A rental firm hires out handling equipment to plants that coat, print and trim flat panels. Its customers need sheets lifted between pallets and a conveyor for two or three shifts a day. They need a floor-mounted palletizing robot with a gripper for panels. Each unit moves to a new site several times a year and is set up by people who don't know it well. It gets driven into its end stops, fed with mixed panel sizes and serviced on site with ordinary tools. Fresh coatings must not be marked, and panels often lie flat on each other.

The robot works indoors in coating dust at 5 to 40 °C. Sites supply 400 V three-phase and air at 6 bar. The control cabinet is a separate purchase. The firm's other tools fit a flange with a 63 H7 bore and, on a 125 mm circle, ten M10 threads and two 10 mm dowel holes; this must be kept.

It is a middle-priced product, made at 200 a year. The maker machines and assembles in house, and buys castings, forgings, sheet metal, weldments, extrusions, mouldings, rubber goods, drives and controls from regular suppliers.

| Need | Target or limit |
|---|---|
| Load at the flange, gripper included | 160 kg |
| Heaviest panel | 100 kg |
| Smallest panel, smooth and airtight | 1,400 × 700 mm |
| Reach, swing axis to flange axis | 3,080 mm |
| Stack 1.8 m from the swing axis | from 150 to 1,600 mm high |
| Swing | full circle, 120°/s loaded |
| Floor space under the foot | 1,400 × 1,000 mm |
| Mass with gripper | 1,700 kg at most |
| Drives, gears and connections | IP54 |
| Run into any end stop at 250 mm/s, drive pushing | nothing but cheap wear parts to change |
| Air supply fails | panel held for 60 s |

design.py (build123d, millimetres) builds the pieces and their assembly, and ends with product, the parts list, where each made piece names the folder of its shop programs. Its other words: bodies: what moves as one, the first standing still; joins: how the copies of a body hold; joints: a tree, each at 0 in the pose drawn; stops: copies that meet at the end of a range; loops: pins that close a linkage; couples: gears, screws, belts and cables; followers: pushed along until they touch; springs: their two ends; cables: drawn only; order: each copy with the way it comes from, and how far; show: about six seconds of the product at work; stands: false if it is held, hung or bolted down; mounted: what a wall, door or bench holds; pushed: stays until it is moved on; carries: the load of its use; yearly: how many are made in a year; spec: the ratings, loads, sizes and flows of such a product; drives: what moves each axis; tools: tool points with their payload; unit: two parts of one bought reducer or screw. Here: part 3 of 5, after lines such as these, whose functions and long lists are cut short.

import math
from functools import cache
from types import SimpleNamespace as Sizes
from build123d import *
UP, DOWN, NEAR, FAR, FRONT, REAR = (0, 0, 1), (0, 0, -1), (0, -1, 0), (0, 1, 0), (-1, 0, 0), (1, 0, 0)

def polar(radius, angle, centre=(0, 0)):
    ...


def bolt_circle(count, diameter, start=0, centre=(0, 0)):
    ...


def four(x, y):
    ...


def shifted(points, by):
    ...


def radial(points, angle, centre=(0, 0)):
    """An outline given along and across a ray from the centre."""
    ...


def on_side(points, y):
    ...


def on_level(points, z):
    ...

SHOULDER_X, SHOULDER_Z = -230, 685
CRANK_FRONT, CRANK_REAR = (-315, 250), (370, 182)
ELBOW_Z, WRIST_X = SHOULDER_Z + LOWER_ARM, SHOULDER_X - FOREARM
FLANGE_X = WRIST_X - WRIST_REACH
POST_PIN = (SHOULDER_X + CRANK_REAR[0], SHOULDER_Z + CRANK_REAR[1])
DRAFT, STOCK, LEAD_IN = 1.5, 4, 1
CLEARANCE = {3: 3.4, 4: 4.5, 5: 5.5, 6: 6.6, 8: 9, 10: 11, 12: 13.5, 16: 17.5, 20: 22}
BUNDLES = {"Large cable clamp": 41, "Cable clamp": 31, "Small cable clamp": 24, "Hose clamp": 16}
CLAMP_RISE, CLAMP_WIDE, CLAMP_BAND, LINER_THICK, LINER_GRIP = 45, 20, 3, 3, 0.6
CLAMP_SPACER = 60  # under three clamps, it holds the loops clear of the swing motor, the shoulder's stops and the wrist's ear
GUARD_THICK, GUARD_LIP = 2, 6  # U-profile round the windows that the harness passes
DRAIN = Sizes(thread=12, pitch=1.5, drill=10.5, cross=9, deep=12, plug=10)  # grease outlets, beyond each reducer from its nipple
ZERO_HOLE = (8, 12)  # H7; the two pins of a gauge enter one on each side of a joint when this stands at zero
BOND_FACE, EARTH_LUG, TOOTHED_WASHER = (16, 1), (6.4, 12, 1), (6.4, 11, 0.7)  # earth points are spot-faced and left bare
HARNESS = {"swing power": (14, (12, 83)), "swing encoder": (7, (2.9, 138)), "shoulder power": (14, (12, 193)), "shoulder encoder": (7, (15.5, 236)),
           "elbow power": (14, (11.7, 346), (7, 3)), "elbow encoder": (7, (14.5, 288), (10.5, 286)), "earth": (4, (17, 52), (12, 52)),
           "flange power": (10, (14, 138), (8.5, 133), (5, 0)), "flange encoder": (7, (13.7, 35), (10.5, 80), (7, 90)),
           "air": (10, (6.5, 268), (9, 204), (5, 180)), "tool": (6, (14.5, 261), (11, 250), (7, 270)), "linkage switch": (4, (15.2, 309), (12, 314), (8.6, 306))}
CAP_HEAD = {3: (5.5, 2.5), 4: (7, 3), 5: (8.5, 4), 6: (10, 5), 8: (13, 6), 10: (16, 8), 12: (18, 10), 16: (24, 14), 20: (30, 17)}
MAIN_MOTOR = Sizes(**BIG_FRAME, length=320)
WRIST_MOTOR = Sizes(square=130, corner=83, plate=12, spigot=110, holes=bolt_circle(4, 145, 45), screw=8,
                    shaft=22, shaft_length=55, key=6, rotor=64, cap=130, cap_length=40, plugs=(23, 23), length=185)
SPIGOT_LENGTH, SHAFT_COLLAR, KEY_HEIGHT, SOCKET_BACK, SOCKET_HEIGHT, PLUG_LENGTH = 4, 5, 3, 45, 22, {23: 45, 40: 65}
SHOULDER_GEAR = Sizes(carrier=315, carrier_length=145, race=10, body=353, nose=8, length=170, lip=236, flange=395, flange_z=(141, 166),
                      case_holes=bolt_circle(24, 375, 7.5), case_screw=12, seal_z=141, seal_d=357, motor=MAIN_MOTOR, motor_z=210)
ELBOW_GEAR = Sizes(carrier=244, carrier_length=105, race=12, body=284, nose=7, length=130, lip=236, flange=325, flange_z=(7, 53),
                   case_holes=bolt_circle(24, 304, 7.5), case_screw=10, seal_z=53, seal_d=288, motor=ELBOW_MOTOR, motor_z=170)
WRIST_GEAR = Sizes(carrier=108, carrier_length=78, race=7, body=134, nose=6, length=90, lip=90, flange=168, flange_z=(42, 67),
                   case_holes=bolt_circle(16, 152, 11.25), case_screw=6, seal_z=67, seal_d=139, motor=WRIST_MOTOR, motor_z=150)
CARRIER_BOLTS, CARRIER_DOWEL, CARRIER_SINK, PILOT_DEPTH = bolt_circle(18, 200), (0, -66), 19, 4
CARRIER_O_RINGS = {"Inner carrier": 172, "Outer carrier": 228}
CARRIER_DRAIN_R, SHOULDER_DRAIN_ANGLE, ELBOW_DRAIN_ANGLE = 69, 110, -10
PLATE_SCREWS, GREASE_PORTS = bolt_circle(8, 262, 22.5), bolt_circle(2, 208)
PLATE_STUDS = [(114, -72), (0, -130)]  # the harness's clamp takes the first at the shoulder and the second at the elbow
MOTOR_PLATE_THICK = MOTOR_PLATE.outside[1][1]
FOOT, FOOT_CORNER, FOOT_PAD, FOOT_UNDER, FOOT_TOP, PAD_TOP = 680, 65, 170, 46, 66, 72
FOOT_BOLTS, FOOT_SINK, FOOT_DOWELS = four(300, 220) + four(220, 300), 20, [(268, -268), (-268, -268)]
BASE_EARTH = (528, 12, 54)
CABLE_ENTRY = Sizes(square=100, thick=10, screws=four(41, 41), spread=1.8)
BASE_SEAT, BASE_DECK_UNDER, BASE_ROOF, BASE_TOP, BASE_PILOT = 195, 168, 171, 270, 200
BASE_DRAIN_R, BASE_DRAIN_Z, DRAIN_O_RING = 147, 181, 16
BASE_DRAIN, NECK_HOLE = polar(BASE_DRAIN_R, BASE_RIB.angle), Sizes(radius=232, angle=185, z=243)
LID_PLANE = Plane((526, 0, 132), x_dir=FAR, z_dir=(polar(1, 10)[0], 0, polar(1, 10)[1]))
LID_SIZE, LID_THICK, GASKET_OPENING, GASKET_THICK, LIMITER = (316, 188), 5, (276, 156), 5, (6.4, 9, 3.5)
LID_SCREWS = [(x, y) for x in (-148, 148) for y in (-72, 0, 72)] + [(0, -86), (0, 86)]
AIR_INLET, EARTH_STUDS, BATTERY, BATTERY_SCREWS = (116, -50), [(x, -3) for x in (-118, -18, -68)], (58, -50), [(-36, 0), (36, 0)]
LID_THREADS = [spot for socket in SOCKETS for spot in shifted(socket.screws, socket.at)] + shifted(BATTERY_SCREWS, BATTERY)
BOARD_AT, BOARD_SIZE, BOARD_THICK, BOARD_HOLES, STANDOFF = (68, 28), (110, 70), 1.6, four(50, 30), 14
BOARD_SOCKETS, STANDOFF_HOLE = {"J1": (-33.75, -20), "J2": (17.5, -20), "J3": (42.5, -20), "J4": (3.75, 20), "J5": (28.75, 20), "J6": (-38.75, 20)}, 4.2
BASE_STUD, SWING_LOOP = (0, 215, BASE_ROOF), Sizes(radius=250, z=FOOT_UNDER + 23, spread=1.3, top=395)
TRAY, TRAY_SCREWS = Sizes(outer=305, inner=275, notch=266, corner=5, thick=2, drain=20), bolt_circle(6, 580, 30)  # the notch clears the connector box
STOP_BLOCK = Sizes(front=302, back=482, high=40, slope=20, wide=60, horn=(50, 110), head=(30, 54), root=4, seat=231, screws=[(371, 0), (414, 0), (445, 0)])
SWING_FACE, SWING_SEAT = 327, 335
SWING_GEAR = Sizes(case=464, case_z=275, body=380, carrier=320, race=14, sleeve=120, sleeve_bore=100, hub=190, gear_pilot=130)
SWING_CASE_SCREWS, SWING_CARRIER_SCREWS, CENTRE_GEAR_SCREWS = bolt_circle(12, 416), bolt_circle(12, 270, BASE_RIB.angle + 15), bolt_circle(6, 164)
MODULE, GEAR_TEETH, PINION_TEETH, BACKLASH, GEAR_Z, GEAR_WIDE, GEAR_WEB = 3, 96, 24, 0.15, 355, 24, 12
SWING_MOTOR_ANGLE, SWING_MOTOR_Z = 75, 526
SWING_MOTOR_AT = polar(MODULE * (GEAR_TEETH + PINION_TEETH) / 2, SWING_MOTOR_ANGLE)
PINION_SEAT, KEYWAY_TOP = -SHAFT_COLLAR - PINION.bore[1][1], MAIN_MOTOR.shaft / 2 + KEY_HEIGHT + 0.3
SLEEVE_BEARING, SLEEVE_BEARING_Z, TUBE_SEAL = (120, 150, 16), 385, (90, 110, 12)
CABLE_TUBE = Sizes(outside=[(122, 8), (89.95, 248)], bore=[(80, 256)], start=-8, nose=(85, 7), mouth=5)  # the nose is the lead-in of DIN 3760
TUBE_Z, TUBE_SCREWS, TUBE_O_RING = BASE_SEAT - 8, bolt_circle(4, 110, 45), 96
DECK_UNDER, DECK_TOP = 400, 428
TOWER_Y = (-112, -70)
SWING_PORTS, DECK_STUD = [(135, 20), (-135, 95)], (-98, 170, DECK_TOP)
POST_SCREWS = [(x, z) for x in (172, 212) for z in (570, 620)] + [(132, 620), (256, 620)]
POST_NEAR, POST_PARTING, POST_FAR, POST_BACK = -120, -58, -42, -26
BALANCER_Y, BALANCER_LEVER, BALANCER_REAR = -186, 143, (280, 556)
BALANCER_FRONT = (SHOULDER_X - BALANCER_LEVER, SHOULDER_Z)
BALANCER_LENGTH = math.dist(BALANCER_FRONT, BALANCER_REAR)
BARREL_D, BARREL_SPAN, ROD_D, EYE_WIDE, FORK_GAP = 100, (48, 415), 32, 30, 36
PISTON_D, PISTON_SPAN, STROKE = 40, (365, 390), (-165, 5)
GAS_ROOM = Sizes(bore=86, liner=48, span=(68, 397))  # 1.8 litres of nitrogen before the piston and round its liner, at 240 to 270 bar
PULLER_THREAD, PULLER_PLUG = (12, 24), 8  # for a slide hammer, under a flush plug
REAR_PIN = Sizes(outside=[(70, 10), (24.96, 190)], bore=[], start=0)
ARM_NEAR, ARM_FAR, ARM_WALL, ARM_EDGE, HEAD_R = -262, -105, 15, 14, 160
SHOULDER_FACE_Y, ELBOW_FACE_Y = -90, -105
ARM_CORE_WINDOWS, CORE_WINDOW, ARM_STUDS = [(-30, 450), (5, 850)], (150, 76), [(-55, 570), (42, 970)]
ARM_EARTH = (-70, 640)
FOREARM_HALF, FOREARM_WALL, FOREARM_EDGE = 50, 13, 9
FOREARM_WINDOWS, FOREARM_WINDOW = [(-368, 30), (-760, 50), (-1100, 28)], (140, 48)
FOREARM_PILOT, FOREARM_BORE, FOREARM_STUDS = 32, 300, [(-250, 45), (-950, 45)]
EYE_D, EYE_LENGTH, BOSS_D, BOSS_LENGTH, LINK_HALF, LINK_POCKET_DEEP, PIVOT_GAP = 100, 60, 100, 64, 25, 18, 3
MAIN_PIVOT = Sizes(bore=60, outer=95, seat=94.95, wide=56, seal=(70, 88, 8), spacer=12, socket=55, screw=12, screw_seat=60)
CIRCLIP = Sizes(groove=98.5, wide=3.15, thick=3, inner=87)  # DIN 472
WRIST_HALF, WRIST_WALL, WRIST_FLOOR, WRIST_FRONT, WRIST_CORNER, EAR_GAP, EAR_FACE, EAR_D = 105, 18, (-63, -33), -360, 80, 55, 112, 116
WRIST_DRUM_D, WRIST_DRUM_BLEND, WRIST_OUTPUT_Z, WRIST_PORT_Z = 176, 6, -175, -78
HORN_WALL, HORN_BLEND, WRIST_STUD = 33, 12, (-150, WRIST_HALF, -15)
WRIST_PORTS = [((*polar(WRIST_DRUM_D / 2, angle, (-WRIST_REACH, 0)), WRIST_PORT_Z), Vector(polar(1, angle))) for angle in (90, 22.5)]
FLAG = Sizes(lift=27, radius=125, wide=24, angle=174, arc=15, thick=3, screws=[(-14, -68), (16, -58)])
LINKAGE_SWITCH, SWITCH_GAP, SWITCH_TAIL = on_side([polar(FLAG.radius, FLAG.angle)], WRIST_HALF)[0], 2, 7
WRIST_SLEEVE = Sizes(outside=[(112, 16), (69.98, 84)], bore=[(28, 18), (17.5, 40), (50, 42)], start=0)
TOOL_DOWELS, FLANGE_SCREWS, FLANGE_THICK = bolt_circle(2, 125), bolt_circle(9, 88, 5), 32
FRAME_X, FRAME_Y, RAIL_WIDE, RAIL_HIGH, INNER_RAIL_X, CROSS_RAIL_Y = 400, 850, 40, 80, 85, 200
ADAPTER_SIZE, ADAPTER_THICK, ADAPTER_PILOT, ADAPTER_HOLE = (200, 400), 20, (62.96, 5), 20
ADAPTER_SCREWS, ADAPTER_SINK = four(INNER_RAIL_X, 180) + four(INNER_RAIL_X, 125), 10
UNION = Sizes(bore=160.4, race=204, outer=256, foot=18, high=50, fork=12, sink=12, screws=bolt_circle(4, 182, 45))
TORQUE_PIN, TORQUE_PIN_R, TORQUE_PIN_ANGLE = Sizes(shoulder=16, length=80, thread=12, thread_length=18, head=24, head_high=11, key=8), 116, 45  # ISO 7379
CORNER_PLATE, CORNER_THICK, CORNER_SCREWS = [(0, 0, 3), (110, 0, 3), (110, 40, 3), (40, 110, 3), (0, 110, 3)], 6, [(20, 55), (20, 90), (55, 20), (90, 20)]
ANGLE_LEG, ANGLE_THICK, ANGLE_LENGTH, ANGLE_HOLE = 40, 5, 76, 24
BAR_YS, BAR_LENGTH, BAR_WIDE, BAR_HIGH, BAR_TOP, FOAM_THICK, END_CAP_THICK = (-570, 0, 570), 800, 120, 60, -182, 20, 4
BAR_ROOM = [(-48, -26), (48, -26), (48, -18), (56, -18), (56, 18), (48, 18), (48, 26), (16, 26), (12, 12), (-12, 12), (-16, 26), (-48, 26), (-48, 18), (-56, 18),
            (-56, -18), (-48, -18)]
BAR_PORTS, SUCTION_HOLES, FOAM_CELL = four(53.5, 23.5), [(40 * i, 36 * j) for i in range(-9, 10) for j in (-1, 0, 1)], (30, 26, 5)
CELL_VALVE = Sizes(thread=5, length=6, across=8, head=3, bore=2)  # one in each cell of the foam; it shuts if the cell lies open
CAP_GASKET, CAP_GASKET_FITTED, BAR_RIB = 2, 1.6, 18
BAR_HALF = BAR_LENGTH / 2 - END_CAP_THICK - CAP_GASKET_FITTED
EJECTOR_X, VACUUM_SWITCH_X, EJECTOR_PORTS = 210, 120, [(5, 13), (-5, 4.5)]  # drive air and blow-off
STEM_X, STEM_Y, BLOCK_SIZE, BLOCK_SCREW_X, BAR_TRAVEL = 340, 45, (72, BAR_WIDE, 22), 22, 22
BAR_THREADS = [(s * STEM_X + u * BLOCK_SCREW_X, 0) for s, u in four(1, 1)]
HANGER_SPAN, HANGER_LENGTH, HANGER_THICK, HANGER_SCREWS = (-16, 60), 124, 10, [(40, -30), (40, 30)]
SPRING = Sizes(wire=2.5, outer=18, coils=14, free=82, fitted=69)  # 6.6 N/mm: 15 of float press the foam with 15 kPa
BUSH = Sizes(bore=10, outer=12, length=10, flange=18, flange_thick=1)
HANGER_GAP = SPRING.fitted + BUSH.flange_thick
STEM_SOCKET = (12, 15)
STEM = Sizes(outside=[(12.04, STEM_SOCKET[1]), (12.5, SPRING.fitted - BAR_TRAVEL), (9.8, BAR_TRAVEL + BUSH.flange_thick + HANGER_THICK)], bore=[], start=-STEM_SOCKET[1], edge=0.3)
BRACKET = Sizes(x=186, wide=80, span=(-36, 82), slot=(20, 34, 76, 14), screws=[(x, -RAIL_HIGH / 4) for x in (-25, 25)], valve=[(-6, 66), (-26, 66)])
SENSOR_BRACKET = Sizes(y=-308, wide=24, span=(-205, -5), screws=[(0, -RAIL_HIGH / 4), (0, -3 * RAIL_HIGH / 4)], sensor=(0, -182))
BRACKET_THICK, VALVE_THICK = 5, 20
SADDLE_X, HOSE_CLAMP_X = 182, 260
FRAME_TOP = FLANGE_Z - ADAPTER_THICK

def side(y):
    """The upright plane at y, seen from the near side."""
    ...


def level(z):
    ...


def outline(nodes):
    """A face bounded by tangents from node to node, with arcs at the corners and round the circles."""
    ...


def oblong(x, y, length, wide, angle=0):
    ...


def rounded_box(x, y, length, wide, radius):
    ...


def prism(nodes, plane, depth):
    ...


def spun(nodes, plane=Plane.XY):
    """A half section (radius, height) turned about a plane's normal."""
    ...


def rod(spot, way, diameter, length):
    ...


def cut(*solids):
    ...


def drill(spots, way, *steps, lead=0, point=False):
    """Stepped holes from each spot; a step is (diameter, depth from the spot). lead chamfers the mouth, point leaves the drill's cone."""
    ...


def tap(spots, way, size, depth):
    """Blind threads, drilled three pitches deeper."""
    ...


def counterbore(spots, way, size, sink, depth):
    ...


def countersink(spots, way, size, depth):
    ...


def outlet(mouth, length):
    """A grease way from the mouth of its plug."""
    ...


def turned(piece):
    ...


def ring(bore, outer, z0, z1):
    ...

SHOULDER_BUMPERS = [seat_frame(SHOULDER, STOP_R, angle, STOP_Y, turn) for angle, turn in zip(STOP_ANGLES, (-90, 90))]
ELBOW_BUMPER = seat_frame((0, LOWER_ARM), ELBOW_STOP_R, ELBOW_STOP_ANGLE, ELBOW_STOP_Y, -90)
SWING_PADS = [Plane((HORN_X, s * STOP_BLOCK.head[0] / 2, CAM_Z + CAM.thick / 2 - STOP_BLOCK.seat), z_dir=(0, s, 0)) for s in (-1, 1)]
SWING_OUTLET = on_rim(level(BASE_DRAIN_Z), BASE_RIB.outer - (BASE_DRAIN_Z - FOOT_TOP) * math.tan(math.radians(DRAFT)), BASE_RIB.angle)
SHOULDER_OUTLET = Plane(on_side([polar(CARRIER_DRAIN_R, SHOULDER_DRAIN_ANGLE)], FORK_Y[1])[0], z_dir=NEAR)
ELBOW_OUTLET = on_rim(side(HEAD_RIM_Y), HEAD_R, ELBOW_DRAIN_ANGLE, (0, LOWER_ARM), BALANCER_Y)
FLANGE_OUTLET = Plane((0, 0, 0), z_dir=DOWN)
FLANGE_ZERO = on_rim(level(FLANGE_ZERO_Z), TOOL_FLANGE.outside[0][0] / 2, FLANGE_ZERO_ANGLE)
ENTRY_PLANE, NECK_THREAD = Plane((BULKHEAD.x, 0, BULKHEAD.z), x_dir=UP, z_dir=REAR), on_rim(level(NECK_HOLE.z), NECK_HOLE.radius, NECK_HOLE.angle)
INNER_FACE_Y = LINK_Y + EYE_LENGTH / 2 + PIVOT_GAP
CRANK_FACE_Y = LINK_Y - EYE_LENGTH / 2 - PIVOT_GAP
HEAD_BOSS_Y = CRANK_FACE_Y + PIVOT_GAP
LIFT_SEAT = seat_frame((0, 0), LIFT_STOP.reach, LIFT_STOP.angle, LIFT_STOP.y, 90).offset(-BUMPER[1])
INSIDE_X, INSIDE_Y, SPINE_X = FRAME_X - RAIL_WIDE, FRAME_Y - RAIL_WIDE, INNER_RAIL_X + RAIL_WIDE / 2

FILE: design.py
def make_corner_plate():
    with BuildPart() as plate:
        extrude(outline(CORNER_PLATE), CORNER_THICK)
        countersink(on_level(CORNER_SCREWS, CORNER_THICK), DOWN, 6, CORNER_THICK)
    return plate.part


def make_frame_angle():
    with BuildPart() as angle:
        with BuildSketch():
            Rectangle(ANGLE_LEG, ANGLE_THICK, align=Align.MIN)
            Rectangle(ANGLE_THICK, ANGLE_LEG, align=Align.MIN)
        extrude(amount=ANGLE_LENGTH / 2, both=True)
        for seat in ANGLE_SEATS:
            drill([seat.origin], seat.z_dir, (CLEARANCE[8], ANGLE_THICK))
    return angle.part


ANGLE_SEATS = [Plane((ANGLE_HOLE, 0, RAIL_HIGH / 4), REAR, FAR), Plane((0, ANGLE_HOLE, -RAIL_HIGH / 4), FAR, REAR)]
STEM_HOLES = [(0, -STEM_Y), (0, STEM_Y)]


def make_hanger_plate():
    with BuildPart() as plate:
        with BuildSketch():
            with Locations((HANGER_SPAN[0], 0)):
                Rectangle(HANGER_SPAN[1] - HANGER_SPAN[0], HANGER_LENGTH, align=(Align.MIN, Align.CENTER))
        extrude(amount=HANGER_THICK)
        drill(on_level(STEM_HOLES, 0), UP, (BUSH.outer, HANGER_THICK), lead=0.3)
        drill(on_level(HANGER_SCREWS, 0), UP, (CLEARANCE[8], HANGER_THICK))
    return plate.part


def make_hanger_stem():
    with BuildPart() as stem:
        add(turned(STEM))
        tap([(0, 0, STEM.start)], UP, 6, 11)
        tap([(0, 0, HANGER_GAP + HANGER_THICK)], DOWN, 6, 15)
    return stem.part


def make_hanger_spring():
    with BuildPart() as spring:
        add(ring(SPRING.outer - 2 * SPRING.wire, SPRING.outer, 0, SPRING.fitted))
    return spring.part


def make_bar_block():
    high = BLOCK_SIZE[2]
    with BuildPart() as block:
        Box(*BLOCK_SIZE, align=(Align.CENTER, Align.CENTER, Align.MIN))
        drill(on_level(STEM_HOLES, high), DOWN, STEM_SOCKET, lead=0.5)
        countersink(on_level(STEM_HOLES, 0), UP, 6, high)
        counterbore(on_level(bolt_circle(2, 2 * BLOCK_SCREW_X), high), DOWN, 6, 7, high)
    return block.part

def make_vacuum_bar():
    """Along x, about the middle of its section."""
    half, top = BAR_HALF, BAR_HIGH / 2
    with BuildPart() as bar:
        with BuildSketch(Plane.YZ):
            Rectangle(BAR_WIDE, BAR_HIGH)
            Polygon(*BAR_ROOM, align=None, mode=Mode.SUBTRACT)
        extrude(amount=half, both=True)
        for s in (-1, 1):
            tap([(s * half, y, z) for y, z in BAR_PORTS], (-s, 0, 0), 4, 10)
        drill(on_level(SUCTION_HOLES, -top), UP, (CELL_VALVE.thread, 5))
        tap(on_level(BAR_THREADS, top), DOWN, 6, 12)
        drill([(EJECTOR_X, 0, top)], DOWN, (16, BAR_RIB))  # M16 x 1.5
        drill([(VACUUM_SWITCH_X, 0, top)], DOWN, (5, BAR_RIB))
    return bar.part


def make_end_cap_gasket():
    with BuildPart() as gasket:
        with BuildSketch():
            Rectangle(BAR_WIDE, BAR_HIGH)
            Polygon(*BAR_ROOM, align=None, mode=Mode.SUBTRACT)
            with Locations(BAR_PORTS):
                Circle(CLEARANCE[4] / 2, mode=Mode.SUBTRACT)
        extrude(amount=CAP_GASKET)
    return gasket.part


def make_bar_end_cap():
    with BuildPart() as cap:
        Box(BAR_WIDE, BAR_HIGH, END_CAP_THICK, align=(Align.CENTER, Align.CENTER, Align.MIN))
        countersink(on_level(BAR_PORTS, END_CAP_THICK), DOWN, 4, END_CAP_THICK)
    return cap.part


def make_foam_pad():
    with BuildPart() as pad:
        with BuildSketch():
            Rectangle(BAR_LENGTH, BAR_WIDE)
            with Locations(SUCTION_HOLES):
                RectangleRounded(*FOAM_CELL, mode=Mode.SUBTRACT)
        extrude(amount=FOAM_THICK)
    return pad.part


def bracket_blank(b):
    """A flat strip whose face z = 0 lies on a rail's side; y is the height over the frame."""
    add(prism(rounded_box(0, sum(b.span) / 2, b.wide, b.span[1] - b.span[0], 5), level(0), BRACKET_THICK))
    drill(on_level(b.screws, 0), UP, (CLEARANCE[6], BRACKET_THICK))


def make_valve_bracket():
    with BuildPart() as bracket:
        bracket_blank(BRACKET)
        cut(prism(oblong(*BRACKET.slot, 90), level(0), BRACKET_THICK))
        drill(on_level(BRACKET.valve, 0), UP, (4, BRACKET_THICK))
    return bracket.part


def make_sensor_bracket():
    with BuildPart() as bracket:
        bracket_blank(SENSOR_BRACKET)
        drill(on_level([SENSOR_BRACKET.sensor], 0), UP, (6, BRACKET_THICK))
    return bracket.part


# Bought units: servo motors

CORD, GROOVE_WIDE, GROOVE_DEEP, RUN = 2, 2.8, 1.5, 0.06
MOTOR_BEARING_WIDE, BRAKE_LENGTH, PLUG_THREAD = 15, 44, 10


def o_ring_groove(diameter, z, into):
    cut(ring(diameter - GROOVE_WIDE, diameter + GROOVE_WIDE, *sorted((z, z + into * GROOVE_DEEP))))


def motor_bearing_zs(m):
    return 4, m.length - BRAKE_LENGTH - MOTOR_BEARING_WIDE - 6


def motor_sockets(m):
    """Tips of the power and the encoder socket."""
    return [Plane((half + SOCKET_HEIGHT, 0, z), UP, REAR) for half, z in ((m.square / 2, m.length - SOCKET_BACK), (m.cap / 2, m.length + m.cap_length / 2))]


def motor_socket(m, k):
    """A keyed round socket on its square foot."""
    tip, size = motor_sockets(m)[k], m.plugs[k]
    add([prism(rounded_box(0, 0, size + 7, size + 7, 3), tip.offset(-SOCKET_HEIGHT - 2), 10), rod(tip.origin, FRONT, size, SOCKET_HEIGHT)])
    cut(rod(tip.origin, FRONT, size - 5, 8) - prism(rounded_box((size - 5) / 2, 0, 4, 3, 1), tip, -8))


def screw_notches(m):
    notch = m.holes[0][0] - CAP_HEAD[m.screw][0] / 2 - 1
    cut(*[prism(rounded_box(x, y, 80, 80, 10), level(m.plate), m.length + m.cap_length) for x, y in four(notch + 40, notch + 40)])


def make_motor_stator(m):
    with BuildPart() as stator:
        with BuildSketch():
            Rectangle(m.square, m.square)
            Circle(m.corner, mode=Mode.INTERSECT)
        extrude(amount=m.length)
        screw_notches(m)
        add(rod((0, 0, 0), DOWN, m.spigot - 0.03, SPIGOT_LENGTH))
        front, back = motor_bearing_zs(m)
        drill([(0, 0, 0)], UP, (m.shaft + 7, front), (2 * m.shaft, front + MOTOR_BEARING_WIDE), (m.rotor + 2, back), (2 * m.shaft, back + MOTOR_BEARING_WIDE),
              (m.shaft + 16, m.length - BRAKE_LENGTH), (m.rotor + 14, m.length))
        drill([(0, 0, 0)], DOWN, (m.shaft + 7, SPIGOT_LENGTH))
        drill(on_level(m.holes, 0), UP, (CLEARANCE[m.screw], m.plate))
        o_ring_groove(MOTOR_O_RING, 0, 1)
        motor_socket(m, 0)
    return stator.part


MOTOR_O_RING = 122


def make_motor_rotor(m):
    front, back = motor_bearing_zs(m)
    front += MOTOR_BEARING_WIDE
    with BuildPart() as rotor:
        add(rod((0, 0, -m.shaft_length), UP, m.shaft - 0.02, m.shaft_length))
        add([rod((0, 0, 0), UP, m.shaft - RUN, m.length + 12), rod((0, 0, 0), DOWN, m.shaft + 6, SHAFT_COLLAR)])
        add(rod((0, 0, front + RUN), UP, m.shaft + 9, back - front - 2 * RUN))
        add(rod((0, 0, front + 24), UP, m.rotor, back - front - 48))
        add(prism(rounded_box(m.shaft / 2, 0, 2 * KEY_HEIGHT, m.key - 0.02, 0.4), level(2 - m.shaft_length), m.shaft_length - 16))
        drill([(0, 0, -m.shaft_length)], UP, (8, 24))
    return rotor.part


def make_motor_brake(m):
    with BuildPart() as brake:
        add(ring(m.shaft + 1, m.rotor + 14, m.length - BRAKE_LENGTH, m.length - 2))
        cut(ring(m.rotor - 6, m.rotor + 16, m.length - 16, m.length - 10))
    return brake.part


def make_motor_encoder(m):
    with BuildPart() as encoder:
        add(prism(rounded_box(0, 0, m.cap, m.cap, 14), level(m.length), m.cap_length))
        chamfer(encoder.edges().group_by(Axis.Z)[-1], 8)
        drill([(0, 0, m.length)], UP, (m.cap - 20, m.cap_length - 6))
        add(ring(m.shaft + 1, 58, m.length + 4, m.length + m.cap_length - 6))
        screw_notches(m)
        motor_socket(m, 1)
    return encoder.part


def make_motor_plug(size):
    with BuildPart() as plug:
        add(turned(Sizes(outside=[(size + 5, 18), (size + 2, PLUG_LENGTH[size] - 28), (size - 4, 10)], bore=[(size, PLUG_THREAD)], start=-PLUG_THREAD)))
    return plug.part


# Bought units: cycloidal reducers

def race_zs(g):
    """Where the lip seal ends, the two main bearings begin."""
    wide = 1.5 * g.race
    return g.nose + 9, g.nose + 12, g.carrier_length - wide, wide


def make_reducer_case(g):
    seal_end, first, second, wide = race_zs(g)
    seat, large = g.carrier + 2 * g.race, g is not WRIST_GEAR
    with BuildPart() as case:
        add([ring(g.lip, g.body - RUN, g.nose, g.length), ring(g.lip, g.flange, *g.flange_z)])
        drill([(0, 0, 0)], UP, (seat, seal_end), (seat - g.race, first), (seat, first + wide), (seat - g.race + 2, second), (seat, g.carrier_length),
              (seat - g.race, g.carrier_length + 3))
        if g is ELBOW_GEAR:
            counterbore(on_level(g.case_holes, g.flange_z[0]), UP, g.case_screw, 11, g.flange_z[1] - g.flange_z[0])
        else:
            drill(on_level(g.case_holes, g.flange_z[0]), UP, (CLEARANCE[g.case_screw], g.flange_z[1] - g.flange_z[0]))
        o_ring_groove(g.seal_d, g.seal_z, 1 if g.seal_z == g.flange_z[0] else -1)
        if large:
            drill(on_level(PLATE_SCREWS, g.length), DOWN, (8, 18))
            o_ring_groove(PLATE_O_RING, g.length, -1)
    return case.part


PLATE_O_RING, WRIST_CARRIER_THREADS = 245, on_level(radial(FLANGE_SCREWS, -90), 0)


def input_gear_sizes(g):
    """Where the motor's shaft ends, and the diameters of the input gear's sleeve and toothed stem."""
    return g.motor_z - g.motor.shaft_length, g.motor.shaft + 15, g.motor.shaft - 2


def make_reducer_carrier(g):
    _, first, second, wide = race_zs(g)
    tip, sleeve, stem = input_gear_sizes(g)
    with BuildPart() as carrier:
        add(rod((0, 0, 0), UP, g.carrier - RUN, g.carrier_length))
        add(rod((0, 0, first + wide + RUN), UP, g.carrier + g.race, second - first - wide - 2 * RUN))
        cut(rod((0, 0, tip - 46), UP, stem + 1, 100), rod((0, 0, tip - 10), UP, sleeve + 6, 100))
        if g is WRIST_GEAR:
            drill(WRIST_CARRIER_THREADS, UP, (10, 19))
            outlet(FLANGE_OUTLET, g.carrier_length)
        else:
            counterbore(on_level(CARRIER_BOLTS, g.carrier_length), DOWN, 16, CARRIER_SINK, g.carrier_length)
            drill([(CARRIER_DOWEL[0], -CARRIER_DOWEL[1], 0)], UP, (10, 16))
            angle = SHOULDER_DRAIN_ANGLE if g is SHOULDER_GEAR else ELBOW_DRAIN_ANGLE
            drill([(*polar(CARRIER_DRAIN_R, -angle), 0)], UP, (DRAIN.drill, g.carrier_length))
            for diameter in CARRIER_O_RINGS.values():
                o_ring_groove(diameter, 0, 1)
    return carrier.part


def make_input_gear(g):
    (tip, sleeve, stem), m = input_gear_sizes(g), g.motor
    with BuildPart() as gear:
        add(turned(Sizes(outside=[(stem, 26), (sleeve, m.shaft_length - SHAFT_COLLAR + 8)], bore=[(CLEARANCE[8], 34), (m.shaft, m.shaft_length - SHAFT_COLLAR)], start=tip - 34)))
        cut(prism(rounded_box(m.shaft / 2, 0, 2 * KEY_HEIGHT + 0.6, m.key, 0.2), level(tip), m.shaft_length))
    return gear.part


SWING_RACES, SWING_RACE_WIDE, SWING_CASE_FOOT, SWING_CARRIER_TOP, SWING_O_RING = (220, 306), 21, 205, 327, 384


def make_swing_case():
    g, (first, second) = SWING_GEAR, SWING_RACES
    seat = g.carrier + 2 * g.race
    with BuildPart() as case:
        add([ring(g.carrier, g.body, SWING_CASE_FOOT, g.case_z), ring(g.carrier, g.case - RUN, g.case_z, SWING_SEAT)])
        drill([(0, 0, 0)], UP, (seat, first - 3), (seat - g.race, first), (seat, first + SWING_RACE_WIDE), (seat - g.race + 2, second), (seat, SWING_CARRIER_TOP),
              (seat - g.race, SWING_SEAT))
        counterbore(on_level(SWING_CASE_SCREWS, g.case_z), UP, 16, 17, SWING_SEAT - g.case_z)
        o_ring_groove(SWING_O_RING, SWING_SEAT, -1)
    return case.part


def make_swing_carrier():
    g, (first, second) = SWING_GEAR, SWING_RACES
    with BuildPart() as carrier:
        add([rod((0, 0, BASE_SEAT), UP, g.carrier - RUN, SWING_CARRIER_TOP - BASE_SEAT), rod((0, 0, BASE_SEAT), DOWN, BASE_PILOT - 0.04, BASE_SEAT - TUBE_Z)])
        add(ring(g.hub, g.carrier + g.race, first + SWING_RACE_WIDE + RUN, second - RUN))
        drill([(0, 0, 0)], UP, (90, 235), (100, 280), (g.sleeve + RUN, 290), (g.sleeve + 22, 315), (g.sleeve + RUN, SWING_CARRIER_TOP))
        drill(on_level(SWING_CARRIER_SCREWS, BASE_SEAT), UP, (16, 32))
        drill(on_level(TUBE_SCREWS, TUBE_Z), UP, (6, 12))
        o_ring_groove(TUBE_O_RING, TUBE_Z, 1)
        drill([(*BASE_DRAIN, BASE_SEAT)], UP, (DRAIN.drill, SWING_CARRIER_TOP - BASE_SEAT))
        with Locations(BASE_DRAIN):
            o_ring_groove(DRAIN_O_RING, BASE_SEAT, 1)
    return carrier.part


def make_swing_input_sleeve():
    g = SWING_GEAR
    with BuildPart() as sleeve:
        for outer, z0, z1 in ((g.sleeve, 281, SLEEVE_BEARING_Z + SLEEVE_BEARING[2]), (g.sleeve + 20, 290 + RUN, 315 - RUN), (g.hub, SWING_CARRIER_TOP + 2, GEAR_Z),
                              (g.gear_pilot - 0.03, GEAR_Z, SLEEVE_BEARING_Z)):
            add(ring(g.sleeve_bore, outer, z0, z1))
        drill(on_level(CENTRE_GEAR_SCREWS, GEAR_Z), DOWN, (8, 16))
    return sleeve.part


# Bought units: balancer, along +z from its front eye

def balancer_eye(z, bore, outer):
    add(rod((0, -EYE_WIDE / 2, z), FAR, outer, EYE_WIDE))
    add(rod((0, 1.5 - FORK_GAP / 2, z), FAR, bore + 12, FORK_GAP - 3))
    cut(rod((0, -FORK_GAP, z), FAR, bore, 2 * FORK_GAP))


def make_balancer_barrel():
    with BuildPart() as barrel:
        add(rod((0, 0, BARREL_SPAN[0]), UP, BARREL_D, BARREL_SPAN[1] - BARREL_SPAN[0]))
        fillet(barrel.edges().filter_by(GeomType.CIRCLE), 9)
        add([rod((0, 0, 24), UP, EYE_WIDE - 2, 30), rod((0, 0, BARREL_SPAN[1]), UP, 50, 8)])
        balancer_eye(0, 40, 76)
        mouth, (start, end) = PISTON_SPAN[0] + STROKE[0], GAS_ROOM.span
        cut(rod((0, 0, start), UP, GAS_ROOM.bore, end - start) - rod((0, 0, mouth), UP, GAS_ROOM.liner, end - mouth))
        cut(rod((0, 0, mouth), UP, PISTON_D, PISTON_SPAN[1] + STROKE[1] - mouth))
        cut(rod((0, 0, PISTON_SPAN[0]), UP, ROD_D, 100))
    return barrel.part


def make_balancer_rod():
    with BuildPart() as piston:
        add(rod((0, 0, PISTON_SPAN[0]), UP, PISTON_D - RUN, PISTON_SPAN[1] - PISTON_SPAN[0]))
        add(rod((0, 0, PISTON_SPAN[1]), UP, ROD_D - RUN, BALANCER_LENGTH - PISTON_SPAN[1] - 18))
        balancer_eye(BALANCER_LENGTH, 25, 58)
    return piston.part


# Standard parts

def make_ring(bore, outer, wide):
    with BuildPart() as part:
        add(ring(bore, outer, 0, wide))
    return part.part


def make_bearing_ring(bore, outer, wide, inner):
    middle, rise, gap = (bore + outer) / 4, (outer - bore) / 12, -RUN / 2 if inner else RUN / 2
    back = (bore if inner else outer) / 2
    with BuildPart() as part:
        add(spun([(back, 0), (middle + gap, 0), (middle + gap, wide / 3), (middle - rise + gap, wide / 3), (middle - rise + gap, 2 * wide / 3),
                  (middle + gap, 2 * wide / 3), (middle + gap, wide), (back, wide)]))
    return part.part


def make_lip_seal(bore, outer, wide, squeeze=0.4):
    """The rubber outside is 0.2 over its seat."""
    r, R = bore / 2, outer / 2 + 0.1
    with BuildPart() as seal:
        add(spun([(r + 1, 0), (R, 0), (R, wide), (R - 1.5, wide), (R - 1.5, 2), (r + 2.5, 2), (r + 2, wide - 1), (r - squeeze, wide - 1), (r - squeeze, wide - 3)]))
    return seal.part


def make_o_ring(diameter):
    with BuildPart() as seal:
        Torus(diameter / 2, CORD / 2)
    return seal.part


def make_circlip():
    with BuildPart() as clip:
        add(ring(CIRCLIP.inner, CIRCLIP.groove, 0, CIRCLIP.thick))
        Box(CIRCLIP.groove, 20, 10, align=(Align.MIN, Align.CENTER, Align.CENTER), mode=Mode.SUBTRACT)
    return clip.part


def hexagon(across, z, depth, mode=Mode.ADD):
    add(prism(bolt_circle(6, across / math.cos(math.radians(30))), level(z), depth), mode=mode)


@cache
def make_screw(standard, size, length):
    head, key = CAP_HEAD[size]
    with BuildPart() as screw:
        add(rod((0, 0, 0), DOWN, size, length))
        if standard == "ISO4762":
            add(rod((0, 0, 0), UP, head, size))
            hexagon(key, size, -0.55 * size, Mode.SUBTRACT)
        elif standard == "ISO7380":
            add(spun([(0, 0), (0.95 * size, 0), (0.8 * size, 0.55 * size, 0.5 * size), (0, 0.55 * size)]))
            hexagon(0.6 * size, 0.55 * size, -0.35 * size, Mode.SUBTRACT)
        else:
            if standard == "ISO10642":
                add(spun([(0, 0), (0, -1.12 * size), (1.12 * size, 0)]))
            hexagon(0.55 * size, 0, -0.45 * size, Mode.SUBTRACT)
    return screw.part


def make_shoulder_screw(s):
    with BuildPart() as screw:
        add([rod((0, 0, 0), UP, s.head, s.head_high), rod((0, 0, 0), DOWN, s.shoulder - 0.04, s.length), rod((0, 0, -s.length), DOWN, s.thread, s.thread_length)])
        hexagon(s.key, s.head_high, -s.head_high / 2, Mode.SUBTRACT)
    return screw.part


def make_drain_plug():
    with BuildPart() as plug:
        add(rod((0, 0, 0), DOWN, DRAIN.thread, DRAIN.plug))
        hexagon(6, 0, -5, Mode.SUBTRACT)
    return plug.part


def make_puller_plug():
    with BuildPart() as plug:
        add(rod((0, 0, 0), UP, PULLER_THREAD[0], PULLER_PLUG))
        Box(8, 1, 3, mode=Mode.SUBTRACT)
    return plug.part


def make_stem_bush():
    with BuildPart() as bush:
        add([ring(BUSH.bore, BUSH.flange, 0, BUSH.flange_thick), ring(BUSH.bore, BUSH.outer + 0.08, 0, BUSH.length)])
    return bush.part


def make_dowel(diameter, length):
    with BuildPart() as dowel:
        add(rod((0, 0, 0), UP, diameter, length))
        chamfer(dowel.edges().filter_by(GeomType.CIRCLE), diameter / 10)
    return dowel.part


def make_diamond_pin(pin):
    """A round shank that is pressed in, and a head that bears on two lands; its flanks leave it free along x."""
    head, land = pin.diameter - pin.play, pin.land / 2
    edge = math.sqrt((head / 2) ** 2 - land ** 2)
    flank = [(land, -edge), (land, -head), (head, -head), (head, head), (land, head), (land, edge), (0.3 * pin.diameter, 0)]
    with BuildPart() as diamond:
        add([rod((0, 0, 0), UP, pin.diameter + pin.tight, pin.shank), rod((0, 0, pin.shank), UP, head, pin.length - pin.shank)])
        rims = diamond.edges().filter_by(GeomType.CIRCLE).sort_by(Axis.Z)
        chamfer([rims[0], rims[-1]], pin.diameter / 10)
        cut(*[prism(radial(flank, angle), level(pin.shank), pin.length) for angle in (0, 180)])
    return diamond.part


def make_standoff():
    with BuildPart() as standoff:
        add([rod((0, 0, 0), UP, STANDOFF_HOLE, STANDOFF), rod((0, 0, 0), UP, STANDOFF_HOLE + 0.08, 1.5)])
        drill([(0, 0, STANDOFF)], DOWN, (3, 8))
    return standoff.part


def make_nut(size, across, high, collar=0):
    with BuildPart() as nut:
        hexagon(across, 0, high)
        add(rod((0, 0, 0), UP, across - 1, high + collar))
        drill([(0, 0, 0)], UP, (size, high + collar))
    return nut.part


def make_slot_nut(size):
    """Along x, under a rail's face at z = 0."""
    half = [(3.9, -1), (3.9, -4.3), (9.5, -4.3), (9.5, -6.5), (5, -11)]
    with BuildPart() as nut:
        extrude(Plane.YZ * outline(half + [(-y, z) for y, z in half[::-1]]), 10, both=True)
        drill([(0, 0, 0)], DOWN, (size, 12))
    return nut.part


def make_bumper(diameter, high):
    with BuildPart() as bumper:
        add(rod((0, 0, 0), UP, diameter, high))
        fillet(bumper.edges().sort_by(Axis.Z)[-1], high / 5)
        add(rod((0, 0, 0), DOWN, 8, 14))
    return bumper.part


def make_cable_clamp(bundle):
    """The bundle runs along x."""
    seat, start = bundle + 2 * LINER_THICK, (-CLAMP_WIDE / 2, 0, CLAMP_RISE)
    with BuildPart() as clamp:
        hexagon(13, 0, CLAMP_RISE - seat / 2)
        add([rod((0, 0, 0), DOWN, 8, 11), rod(start, REAR, seat + 2 * CLAMP_BAND, CLAMP_WIDE)])
        drill([start], REAR, (seat, CLAMP_WIDE))
    return clamp.part


def make_clamp_spacer():
    with BuildPart() as spacer:
        hexagon(13, 0, CLAMP_SPACER)
        add(rod((0, 0, 0), DOWN, 8, 14))
        drill([(0, 0, CLAMP_SPACER)], DOWN, (8, 14))
    return spacer.part


def make_clamp_liner(bundle):
    """A rubber bush with a lip on each side of the clamp's band."""
    bore, seat, half = bundle - LINER_GRIP, bundle + 2 * LINER_THICK, CLAMP_WIDE / 2
    with BuildPart() as liner:
        with Locations(place((0, 0, CLAMP_RISE), REAR)):
            add(ring(bore, seat + 4, -half - 2, half + 2))
            cut(ring(seat, seat + 6, -half, half))
    return liner.part


def make_edge_guard(window, wall):
    """Round an oblong window, from the wall's outer face at z = 0."""
    def grown(by):
        return oblong(0, 0, *[size + 2 * by for size in window])

    with BuildPart() as guard:
        add(prism(grown(0), level(0), -wall))
        add([prism(grown(GUARD_LIP), level(z), GUARD_THICK) for z in (0, -wall - GUARD_THICK)])
        cut(prism(grown(-GUARD_THICK), level(GUARD_THICK), -wall - 2 * GUARD_THICK))
        fillet([edge for k in (0, -1) for edge in guard.faces().sort_by(Axis.Z)[k].inner_wires()[0].edges()], GUARD_THICK + 1)
    return guard.part


def entry_spot(line):
    radius, angle = HARNESS[line][1]
    return polar(CABLE_ENTRY.spread * radius, -angle)


def make_cable_entry():
    with BuildPart() as entry:
        add(prism(rounded_box(0, 0, CABLE_ENTRY.square, CABLE_ENTRY.square, 8), level(0), CABLE_ENTRY.thick))
        drill(on_level(CABLE_ENTRY.screws, 0), UP, (CLEARANCE[6], CABLE_ENTRY.thick))
        for line, (diameter, *_) in HARNESS.items():
            drill([(*entry_spot(line), 0)], UP, (diameter, CABLE_ENTRY.thick))
    return entry.part


def make_grease_nipple():
    with BuildPart() as nipple:
        hexagon(7, 0, 3)
        add(spun([(0, -5.5), (3, -5.5), (3, 3), (2, 6), (3.2, 8), (1.5, 10), (0, 10)]))
    return nipple.part


def make_relief_valve():
    with BuildPart() as valve:
        hexagon(8, 0, 7)
        add([rod((0, 0, 0), DOWN, 6, 5.5), rod((0, 0, 7), UP, 4, 2)])
    return valve.part


def make_panel_socket(size):
    length, wide = size.cutout
    with BuildPart() as socket:
        add(prism(rounded_box(0, 0, length + 31, wide + 10, 4), level(0), 4))
        add(prism(rounded_box(0, 0, length + 10, wide + 8, 4), level(0), 29))
        add(prism(rounded_box(0, 0, length - 2, wide - 2, 3), level(0), -18))
        cut(prism(rounded_box(0, 0, length - 2, wide - 2, 2), level(29), -12))
        for s in (-1, 1):  # locking levers
            lever = [(s * (length / 2 + x), z) for x, z in ((-15, 12), (-5, 12), (5, 58), (-3, 58))]
            add(prism(lever, side(24), 48) - prism(rounded_box(0, 0, length + 18, 42, 1), level(0), 52))
        drill(on_level(size.screws, 0), UP, (CLEARANCE[4], 4))
    return socket.part


def make_air_inlet():
    with BuildPart() as inlet:
        hexagon(22, 0, 6)
        add(rod((0, 0, -22), UP, 16, 42))
        drill([(0, 0, -22)], UP, (8, 42))
    return inlet.part


def make_battery_pack():
    with BuildPart() as pack:
        add([prism(rounded_box(0, 0, 82, 20, 4), level(0), 3), prism(rounded_box(0, 0, 58, 34, 3), level(0), 20)])
        drill(on_level(BATTERY_SCREWS, 0), UP, (CLEARANCE[4], 3))
    return pack.part


def make_linkage_switch():
    reach = WRIST_HALF - FOREARM_HALF - FLAG.thick - SWITCH_GAP
    with BuildPart() as switch:
        add(rod((0, 0, -reach), UP, 12, reach + SWITCH_TAIL))
        hexagon(17, 0, 4)
    return switch.part


def make_union_rotor():
    u = UNION
    with BuildPart() as rotor:
        add(turned(Sizes(outside=[(u.outer, u.foot), (u.race - RUN, u.high - u.foot)], bore=[(u.bore, u.high)], start=0)))
        add(ring(u.race - 2, u.race + 12, u.foot + 10, u.high - 10))
        counterbore(on_level(u.screws, u.high), DOWN, 6, u.sink, u.high)
        drill([FLANGE_ZERO.offset(-1).origin], FLANGE_ZERO.z_dir, (ZERO_HOLE[0] + 2, u.outer / 2))
    return rotor.part


def make_union_stator():
    u, gap = UNION, TORQUE_PIN.head + 0.1
    with BuildPart() as stator:
        add(ring(u.race, u.outer, u.foot + 1, u.high))
        cut(ring(u.race, u.race + 13, u.foot + 10 - RUN, u.high - 10 + RUN))
        add([prism(radial(rounded_box(TORQUE_PIN_R - 2, s * (gap / 2 + 4), 22, 8, 2), TORQUE_PIN_ANGLE), level(u.high), u.fork) for s in (-1, 1)])
        chamfer(stator.edges().group_by(Axis.Z)[-1], LEAD_IN)
    return stator.part


def make_cell_valve():
    v = CELL_VALVE
    with BuildPart() as valve:
        hexagon(v.across, 0, v.head)
        add(rod((0, 0, 0), DOWN, v.thread, v.length))
        drill([(0, 0, v.head)], DOWN, (v.bore, v.head + v.length))
    return valve.part


def make_ejector():
    """The non-return valve sits in the wall between nozzles and suction port, and the blow-off enters beneath it"""
    with BuildPart() as ejector:
        add([prism(rounded_box(15, 0, 90, 36, 3), level(0), 18), rod((0, 0, 0), DOWN, 16, 9)])
        drill([(0, 0, -9)], UP, (10, 17))
        drill([(-30, *EJECTOR_PORTS[0])], REAR, (6, 90))
        drill([(-30, *EJECTOR_PORTS[1])], REAR, (6, 32))
    return ejector.part


def make_vacuum_switch():
    with BuildPart() as switch:
        add([prism(rounded_box(5, 0, 30, 16, 3), level(0), 14), rod((0, 0, 0), DOWN, 5, 8)])
    return switch.part


def make_valve():
    with BuildPart() as valve:
        add(prism(rounded_box(-16, 42, 34, 64, 3), level(0), VALVE_THICK))
        drill(on_level(BRACKET.valve, 0), UP, (CLEARANCE[4], VALVE_THICK))
    return valve.part


def make_panel_sensor():
    with BuildPart() as sensor:
        add([prism(rounded_box(12, 0, 44, 20, 3), level(0), 6), prism(rounded_box(23, 0, 22, 20, 3), level(0), 14)])
        drill([(0, 0, 0)], UP, (CLEARANCE[6], 6))
    return sensor.part


def make_hose_saddle():
    with BuildPart() as saddle:
        add(prism([(-8, 0), (13, 0), (13, 7), (76, 7), (76, 0), (79, 0), (79, 10, 2), (9, 10, 2), (9, 6), (-8, 6)], side(8), 16))
        drill([(0, 0, 0)], UP, (CLEARANCE[6], 6))
    return saddle.part


# Places

def place(spot, way=UP, x_dir=None):
    return Plane(spot, x_dir=x_dir, z_dir=way).location


def pattern(frame, points, z=0, flip=False):
    return [frame * Pos(x, y, z) * Rot(180 * flip, 0, 0) for x, y in points]


def way_of(frame, way=UP):
    return [round(v, 5) + 0.0 for v in (frame * Pos(*way)).position - frame.position]


def point(frame, *local):
    return [round(v, 3) for v in (frame * Pos(*local)).position]


FLOOR, FLIP = Location(), Rot(180, 0, 0)
AT_SHOULDER, AT_ELBOW, AT_WRIST = Pos(SHOULDER_X, 0, SHOULDER_Z), Pos(SHOULDER_X, 0, ELBOW_Z), Pos(WRIST_X, 0, ELBOW_Z)

LID, GRIPPER = LID_PLANE.offset(LIMITER[2]).location, Pos(FLANGE_X, 0, FRAME_TOP)
SHOULDER_DRIVE = place((SHOULDER_X, SHOULDER_FACE_Y, SHOULDER_Z), FAR, REAR)
ELBOW_DRIVE = place((SHOULDER_X, ELBOW_FACE_Y, ELBOW_Z), FAR, REAR)
FLANGE_DRIVE = place((FLANGE_X, 0, ELBOW_Z + WRIST_OUTPUT_Z), UP, FAR)
DRIVES = [(SHOULDER_DRIVE, SHOULDER_GEAR), (ELBOW_DRIVE, ELBOW_GEAR), (FLANGE_DRIVE, WRIST_GEAR)]
MOTORS = [(place((*SWING_MOTOR_AT, SWING_MOTOR_Z), UP, FAR), MAIN_MOTOR)] + [(frame * Pos(0, 0, g.motor_z), g.motor) for frame, g in DRIVES]
PLATES = [frame * Pos(0, 0, g.length) for frame, g in DRIVES[:2]]
PLUGS = [frame * tip.location for frame, m in MOTORS for tip in motor_sockets(m)]
PLUG_SIZES = [size for _, m in MOTORS for size in m.plugs]
PINION_TURN = Rot(0, 0, 180 / PINION_TEETH)
CRANK_FRONT_PIN, CRANK_REAR_PIN = shifted([CRANK_FRONT, CRANK_REAR], (SHOULDER_X, ELBOW_Z))
HORN_PIN = (WRIST_X + CRANK_FRONT[0], ELBOW_Z + CRANK_FRONT[1])
LINK_PIVOTS = [place((x, y, z), way, REAR) for (x, z), y, way in ((POST_PIN, INNER_FACE_Y, NEAR), (CRANK_REAR_PIN, CRANK_FACE_Y, FAR),
                                                               (CRANK_FRONT_PIN, CRANK_FACE_Y, FAR), (HORN_PIN, INNER_FACE_Y, FAR))]
CRANK_PIVOT = place((SHOULDER_X, HEAD_BOSS_Y, ELBOW_Z), NEAR, REAR)
MAIN_BEARINGS = [CRANK_PIVOT * Pos(0, 0, MAIN_PIVOT.spacer), place((WRIST_X, MAIN_PIVOT.wide / 2, ELBOW_Z), NEAR, REAR)]
CAP_Z, WRIST_CAP_Y = PIVOT_GAP + EYE_LENGTH, EAR_FACE + WRIST_SLEEVE.outside[0][1]
SLEEVE = place((WRIST_X, WRIST_CAP_Y, ELBOW_Z), NEAR, REAR)
BALANCER_WAY = Vector(BALANCER_REAR[0] - BALANCER_FRONT[0], 0, BALANCER_REAR[1] - BALANCER_FRONT[1]).normalized()
BALANCER = place(on_side([BALANCER_FRONT], BALANCER_Y)[0], BALANCER_WAY, Vector(FAR).cross(BALANCER_WAY))
REAR_PIN_HEAD = place(on_side([BALANCER_REAR], TOWER_Y[1] + REAR_PIN.outside[0][1])[0], NEAR, REAR)
FRONT_STOP, REAR_STOP = (seat.location for seat in SHOULDER_BUMPERS)
BUMPERS = [FRONT_STOP, AT_SHOULDER * ELBOW_BUMPER.location, AT_ELBOW * LIFT_SEAT.location]
AT_BLOCK, ENTRY, FRONT_PIN_HEAD = Pos(0, 0, STOP_BLOCK.seat), ENTRY_PLANE.location, place(on_side([BALANCER_FRONT], ARM_NEAR - 2)[0], FAR)
STOP_PADS, SWITCH = [AT_BLOCK * seat.location for seat in SWING_PADS], AT_WRIST * place(LINKAGE_SWITCH, FAR)
# Each gear room has a nipple, a relief valve and a drain plug.
PORTS = [*pattern(FLOOR, SWING_PORTS, DECK_TOP), *[at for plate in PLATES for at in pattern(plate, GREASE_PORTS, MOTOR_PLATE_THICK)],
         *[AT_WRIST * place(*port) for port in WRIST_PORTS]]
NIPPLES, RELIEFS = PORTS[::2], PORTS[1::2]
OUTLETS = [SWING_OUTLET.location, AT_SHOULDER * SHOULDER_OUTLET.location, AT_SHOULDER * ELBOW_OUTLET.location, FLANGE_DRIVE * FLANGE_OUTLET.location]
LOOP_CLAMP, AT_TRAY = place(BASE_STUD, DOWN, FRONT), Pos(0, 0, FOOT_UNDER - TRAY.thick)
DECK_CLAMP, HOSE_CLAMP = place(DECK_STUD, UP, FAR), GRIPPER * place((HOSE_CLAMP_X, -CROSS_RAIL_Y, 0), UP, NEAR)
PLATE_SEATS = [plate * place(spot, UP, way) for plate, spot, way in zip(PLATES, on_level(PLATE_STUDS, MOTOR_PLATE_THICK), ((-5, -6, 0), FRONT))]
ARM_SEATS = [AT_SHOULDER * place(spot, FAR, way) for spot, way in zip(on_side(ARM_STUDS, ARM_FAR), ((-3, 0, 1), (1, 0, 6)))]
FOREARM_SEATS = [AT_ELBOW * place(spot, FAR, FRONT) for spot in on_side(FOREARM_STUDS, FOREARM_HALF)]
CLAMP_SPACERS, ON_SPACER = [ARM_SEATS[0], FOREARM_SEATS[1], PLATE_SEATS[0]], Pos(0, 0, CLAMP_SPACER)
CLAMPS = [CLAMP_SPACERS[2] * ON_SPACER, PLATE_SEATS[1], CLAMP_SPACERS[0] * ON_SPACER, ARM_SEATS[1]]
SMALL_CLAMPS = [FOREARM_SEATS[0], CLAMP_SPACERS[1] * ON_SPACER, AT_WRIST * place(WRIST_STUD, FAR, FRONT)]
CLAMP_PLACES = dict(zip(BUNDLES, ([DECK_CLAMP, LOOP_CLAMP], CLAMPS, SMALL_CLAMPS, [HOSE_CLAMP])))
FOREARM_GUARDS = [AT_ELBOW * place(spot, FAR, REAR) for spot in on_side(FOREARM_WINDOWS[:2], FOREARM_HALF)]
AT_UNION, AT_FLAG = GRIPPER * Pos(0, 0, ADAPTER_THICK), AT_WRIST * side(FOREARM_HALF + FLAG.thick).location
BONDS = [at * Pos(0, 0, -BOND_FACE[1]) for at in (place(BASE_EARTH), AT_SHOULDER * place(on_side([ARM_EARTH], ARM_FAR)[0], FAR))]
EARTH_POINTS, EARTH_STACK = BONDS + pattern(LID, EARTH_STUDS, 0, True), TOOTHED_WASHER[2] + EARTH_LUG[2]

ALONG_X, ALONG_Y = place((0, 0, -RAIL_HIGH / 2), REAR, FAR), place((0, 0, -RAIL_HIGH / 2), FAR, REAR)
QUADRANT = {(1, 1): 0, (-1, 1): 90, (-1, -1): 180, (1, -1): 270}
CORNERS = [GRIPPER * Pos(-u * FRAME_X, -v * FRAME_Y, z) * Rot(0, 0, angle) * turn for z, turn in ((0, FLOOR), (-RAIL_HIGH, Rot(0, 0, 90) * FLIP))
           for (u, v), angle in QUADRANT.items()]
ANGLES = [GRIPPER * Pos(u * x, v * y, -RAIL_HIGH / 2) * Rot(0, 0, QUADRANT[u * out, -v]) for u, v in QUADRANT for x, y, out in [(SPINE_X, INSIDE_Y, 1)]]
ANGLES += [GRIPPER * Pos(u * x, v * CROSS_RAIL_Y - RAIL_WIDE / 2, -RAIL_HIGH / 2) * Rot(0, 0, QUADRANT[u * out, -1]) for u, v in QUADRANT
           for x, out in ((SPINE_X, 1), (INSIDE_X, -1))]
BARS = [GRIPPER * Pos(0, y, BAR_TOP) for y in BAR_YS]
BLOCKS = [bar * Rot(0, 0, turn) * Pos(STEM_X, 0, 0) for bar in BARS for turn in (0, 180)]
HANGERS = [block * Pos(0, 0, BLOCK_SIZE[2] + HANGER_GAP) for block in BLOCKS]
STEMS = [at for block in BLOCKS for at in pattern(block, STEM_HOLES, BLOCK_SIZE[2])]
END_CAPS = [bar * place((s * (BAR_LENGTH / 2 - END_CAP_THICK), 0, -BAR_HIGH / 2), (s, 0, 0), FAR) for bar in BARS for s in (1, -1)]
VALVE_BRACKET, SENSOR_STRIP = GRIPPER * place((BRACKET.x, -INSIDE_Y, 0), FAR, FRONT), GRIPPER * place((INSIDE_X, SENSOR_BRACKET.y, 0), FRONT, NEAR)
VALVE, SENSOR = VALVE_BRACKET * Pos(0, 0, BRACKET_THICK), SENSOR_STRIP * Pos(*SENSOR_BRACKET.sensor, BRACKET_THICK) * Rot(0, 0, -90)
SADDLES = [GRIPPER * place((SADDLE_X, s * CROSS_RAIL_Y, -RAIL_HIGH), DOWN, FRONT) for s in (-1, 1)]

# Slot nuts: on the rail's face, x along the slot
CORNER_NUTS = [corner * Pos(x, y, 0) * Rot(0, 0, 90 * (x < RAIL_WIDE)) for corner in CORNERS for x, y in CORNER_SCREWS]
BRACKET_NUTS = pattern(VALVE_BRACKET, BRACKET.screws) + pattern(SENSOR_STRIP, SENSOR_BRACKET.screws)
ANGLE_NUTS = [angle * seat.location for angle in ANGLES for seat in ANGLE_SEATS]
ADAPTER_NUTS = [at * Rot(0, 0, 90) for at in pattern(GRIPPER, ADAPTER_SCREWS)]
HANGER_NUTS = [at * Rot(0, 0, 90) for hanger in HANGERS for at in pattern(hanger, HANGER_SCREWS, HANGER_THICK, True)]
SLOT_NUTS = {6: CORNER_NUTS + BRACKET_NUTS + SADDLES, 8: ANGLE_NUTS + ADAPTER_NUTS + HANGER_NUTS + [HOSE_CLAMP * Rot(0, 0, 90)]}


def above(frames, z):
    return [frame * Pos(0, 0, z) for frame in frames]


CAP, SUNK = "ISO4762", "ISO10642"
SCREWS = {
    "Foot bolt": (CAP, 20, 50, pattern(FLOOR, FOOT_BOLTS, PAD_TOP - FOOT_SINK)),
    "Lid screw": (CAP, 6, 16, pattern(LID, LID_SCREWS, LID_THICK)),
    "Socket screw": (CAP, 4, 10, pattern(LID, LID_THREADS[:8], LID_THICK + 4)),
    "Battery screw": (CAP, 4, 8, pattern(LID, LID_THREADS[8:], -3, True)),
    "Board screw": (CAP, 3, 8, pattern(LID, shifted(BOARD_HOLES, BOARD_AT), LID_THICK - STANDOFF - BOARD_THICK, True)),
    "Earth screw": (CAP, 6, 16, above(EARTH_POINTS[2:], EARTH_STACK)),
    "Bonding screw": (CAP, 6, 12, above(BONDS, EARTH_STACK)),
    "Entry screw": (CAP, 6, 20, pattern(ENTRY, CABLE_ENTRY.screws, CABLE_ENTRY.thick)),
    "Tray screw": (CAP, 6, 12, pattern(AT_TRAY, TRAY_SCREWS, 0, True)),
    "Tube screw": (CAP, 6, 16, pattern(FLOOR, TUBE_SCREWS, TUBE_Z + CABLE_TUBE.start, True)),
    "Stop block screw": (CAP, 16, 45, pattern(AT_BLOCK, STOP_BLOCK.screws, STOP_BLOCK.high - 17)),
    "Swing carrier screw": (CAP, 16, 55, pattern(FLOOR, SWING_CARRIER_SCREWS, BASE_DECK_UNDER, True)),
    "Swing case screw": (CAP, 16, 70, pattern(FLOOR, SWING_CASE_SCREWS, SWING_GEAR.case_z + 17, True)),
    "Centre gear screw": (CAP, 8, 25, pattern(FLOOR, CENTRE_GEAR_SCREWS, GEAR_Z + GEAR_WEB)),
    "Pinion screw": (CAP, 8, 20, pattern(MOTORS[0][0], [(0, 0)], PINION_SEAT - 4, True)),
    "Input gear screw": (CAP, 8, 50, [frame * Pos(0, 0, input_gear_sizes(g)[0] - 34) * FLIP for frame, g in DRIVES]),
    "Motor screw": (CAP, 12, 35, [at for frame, m in MOTORS[:3] for at in pattern(frame, m.holes, m.plate)]),
    "Flange motor screw": (CAP, 8, 30, pattern(MOTORS[3][0], WRIST_MOTOR.holes, WRIST_MOTOR.plate)),
    "Plate screw": (CAP, 8, 45, [at for plate in PLATES for at in pattern(plate, PLATE_SCREWS, MOTOR_PLATE_THICK - 9)]),
    "Post screw": (CAP, 16, 70, [place(spot, FAR) for spot in on_side(POST_SCREWS, POST_BACK)]),
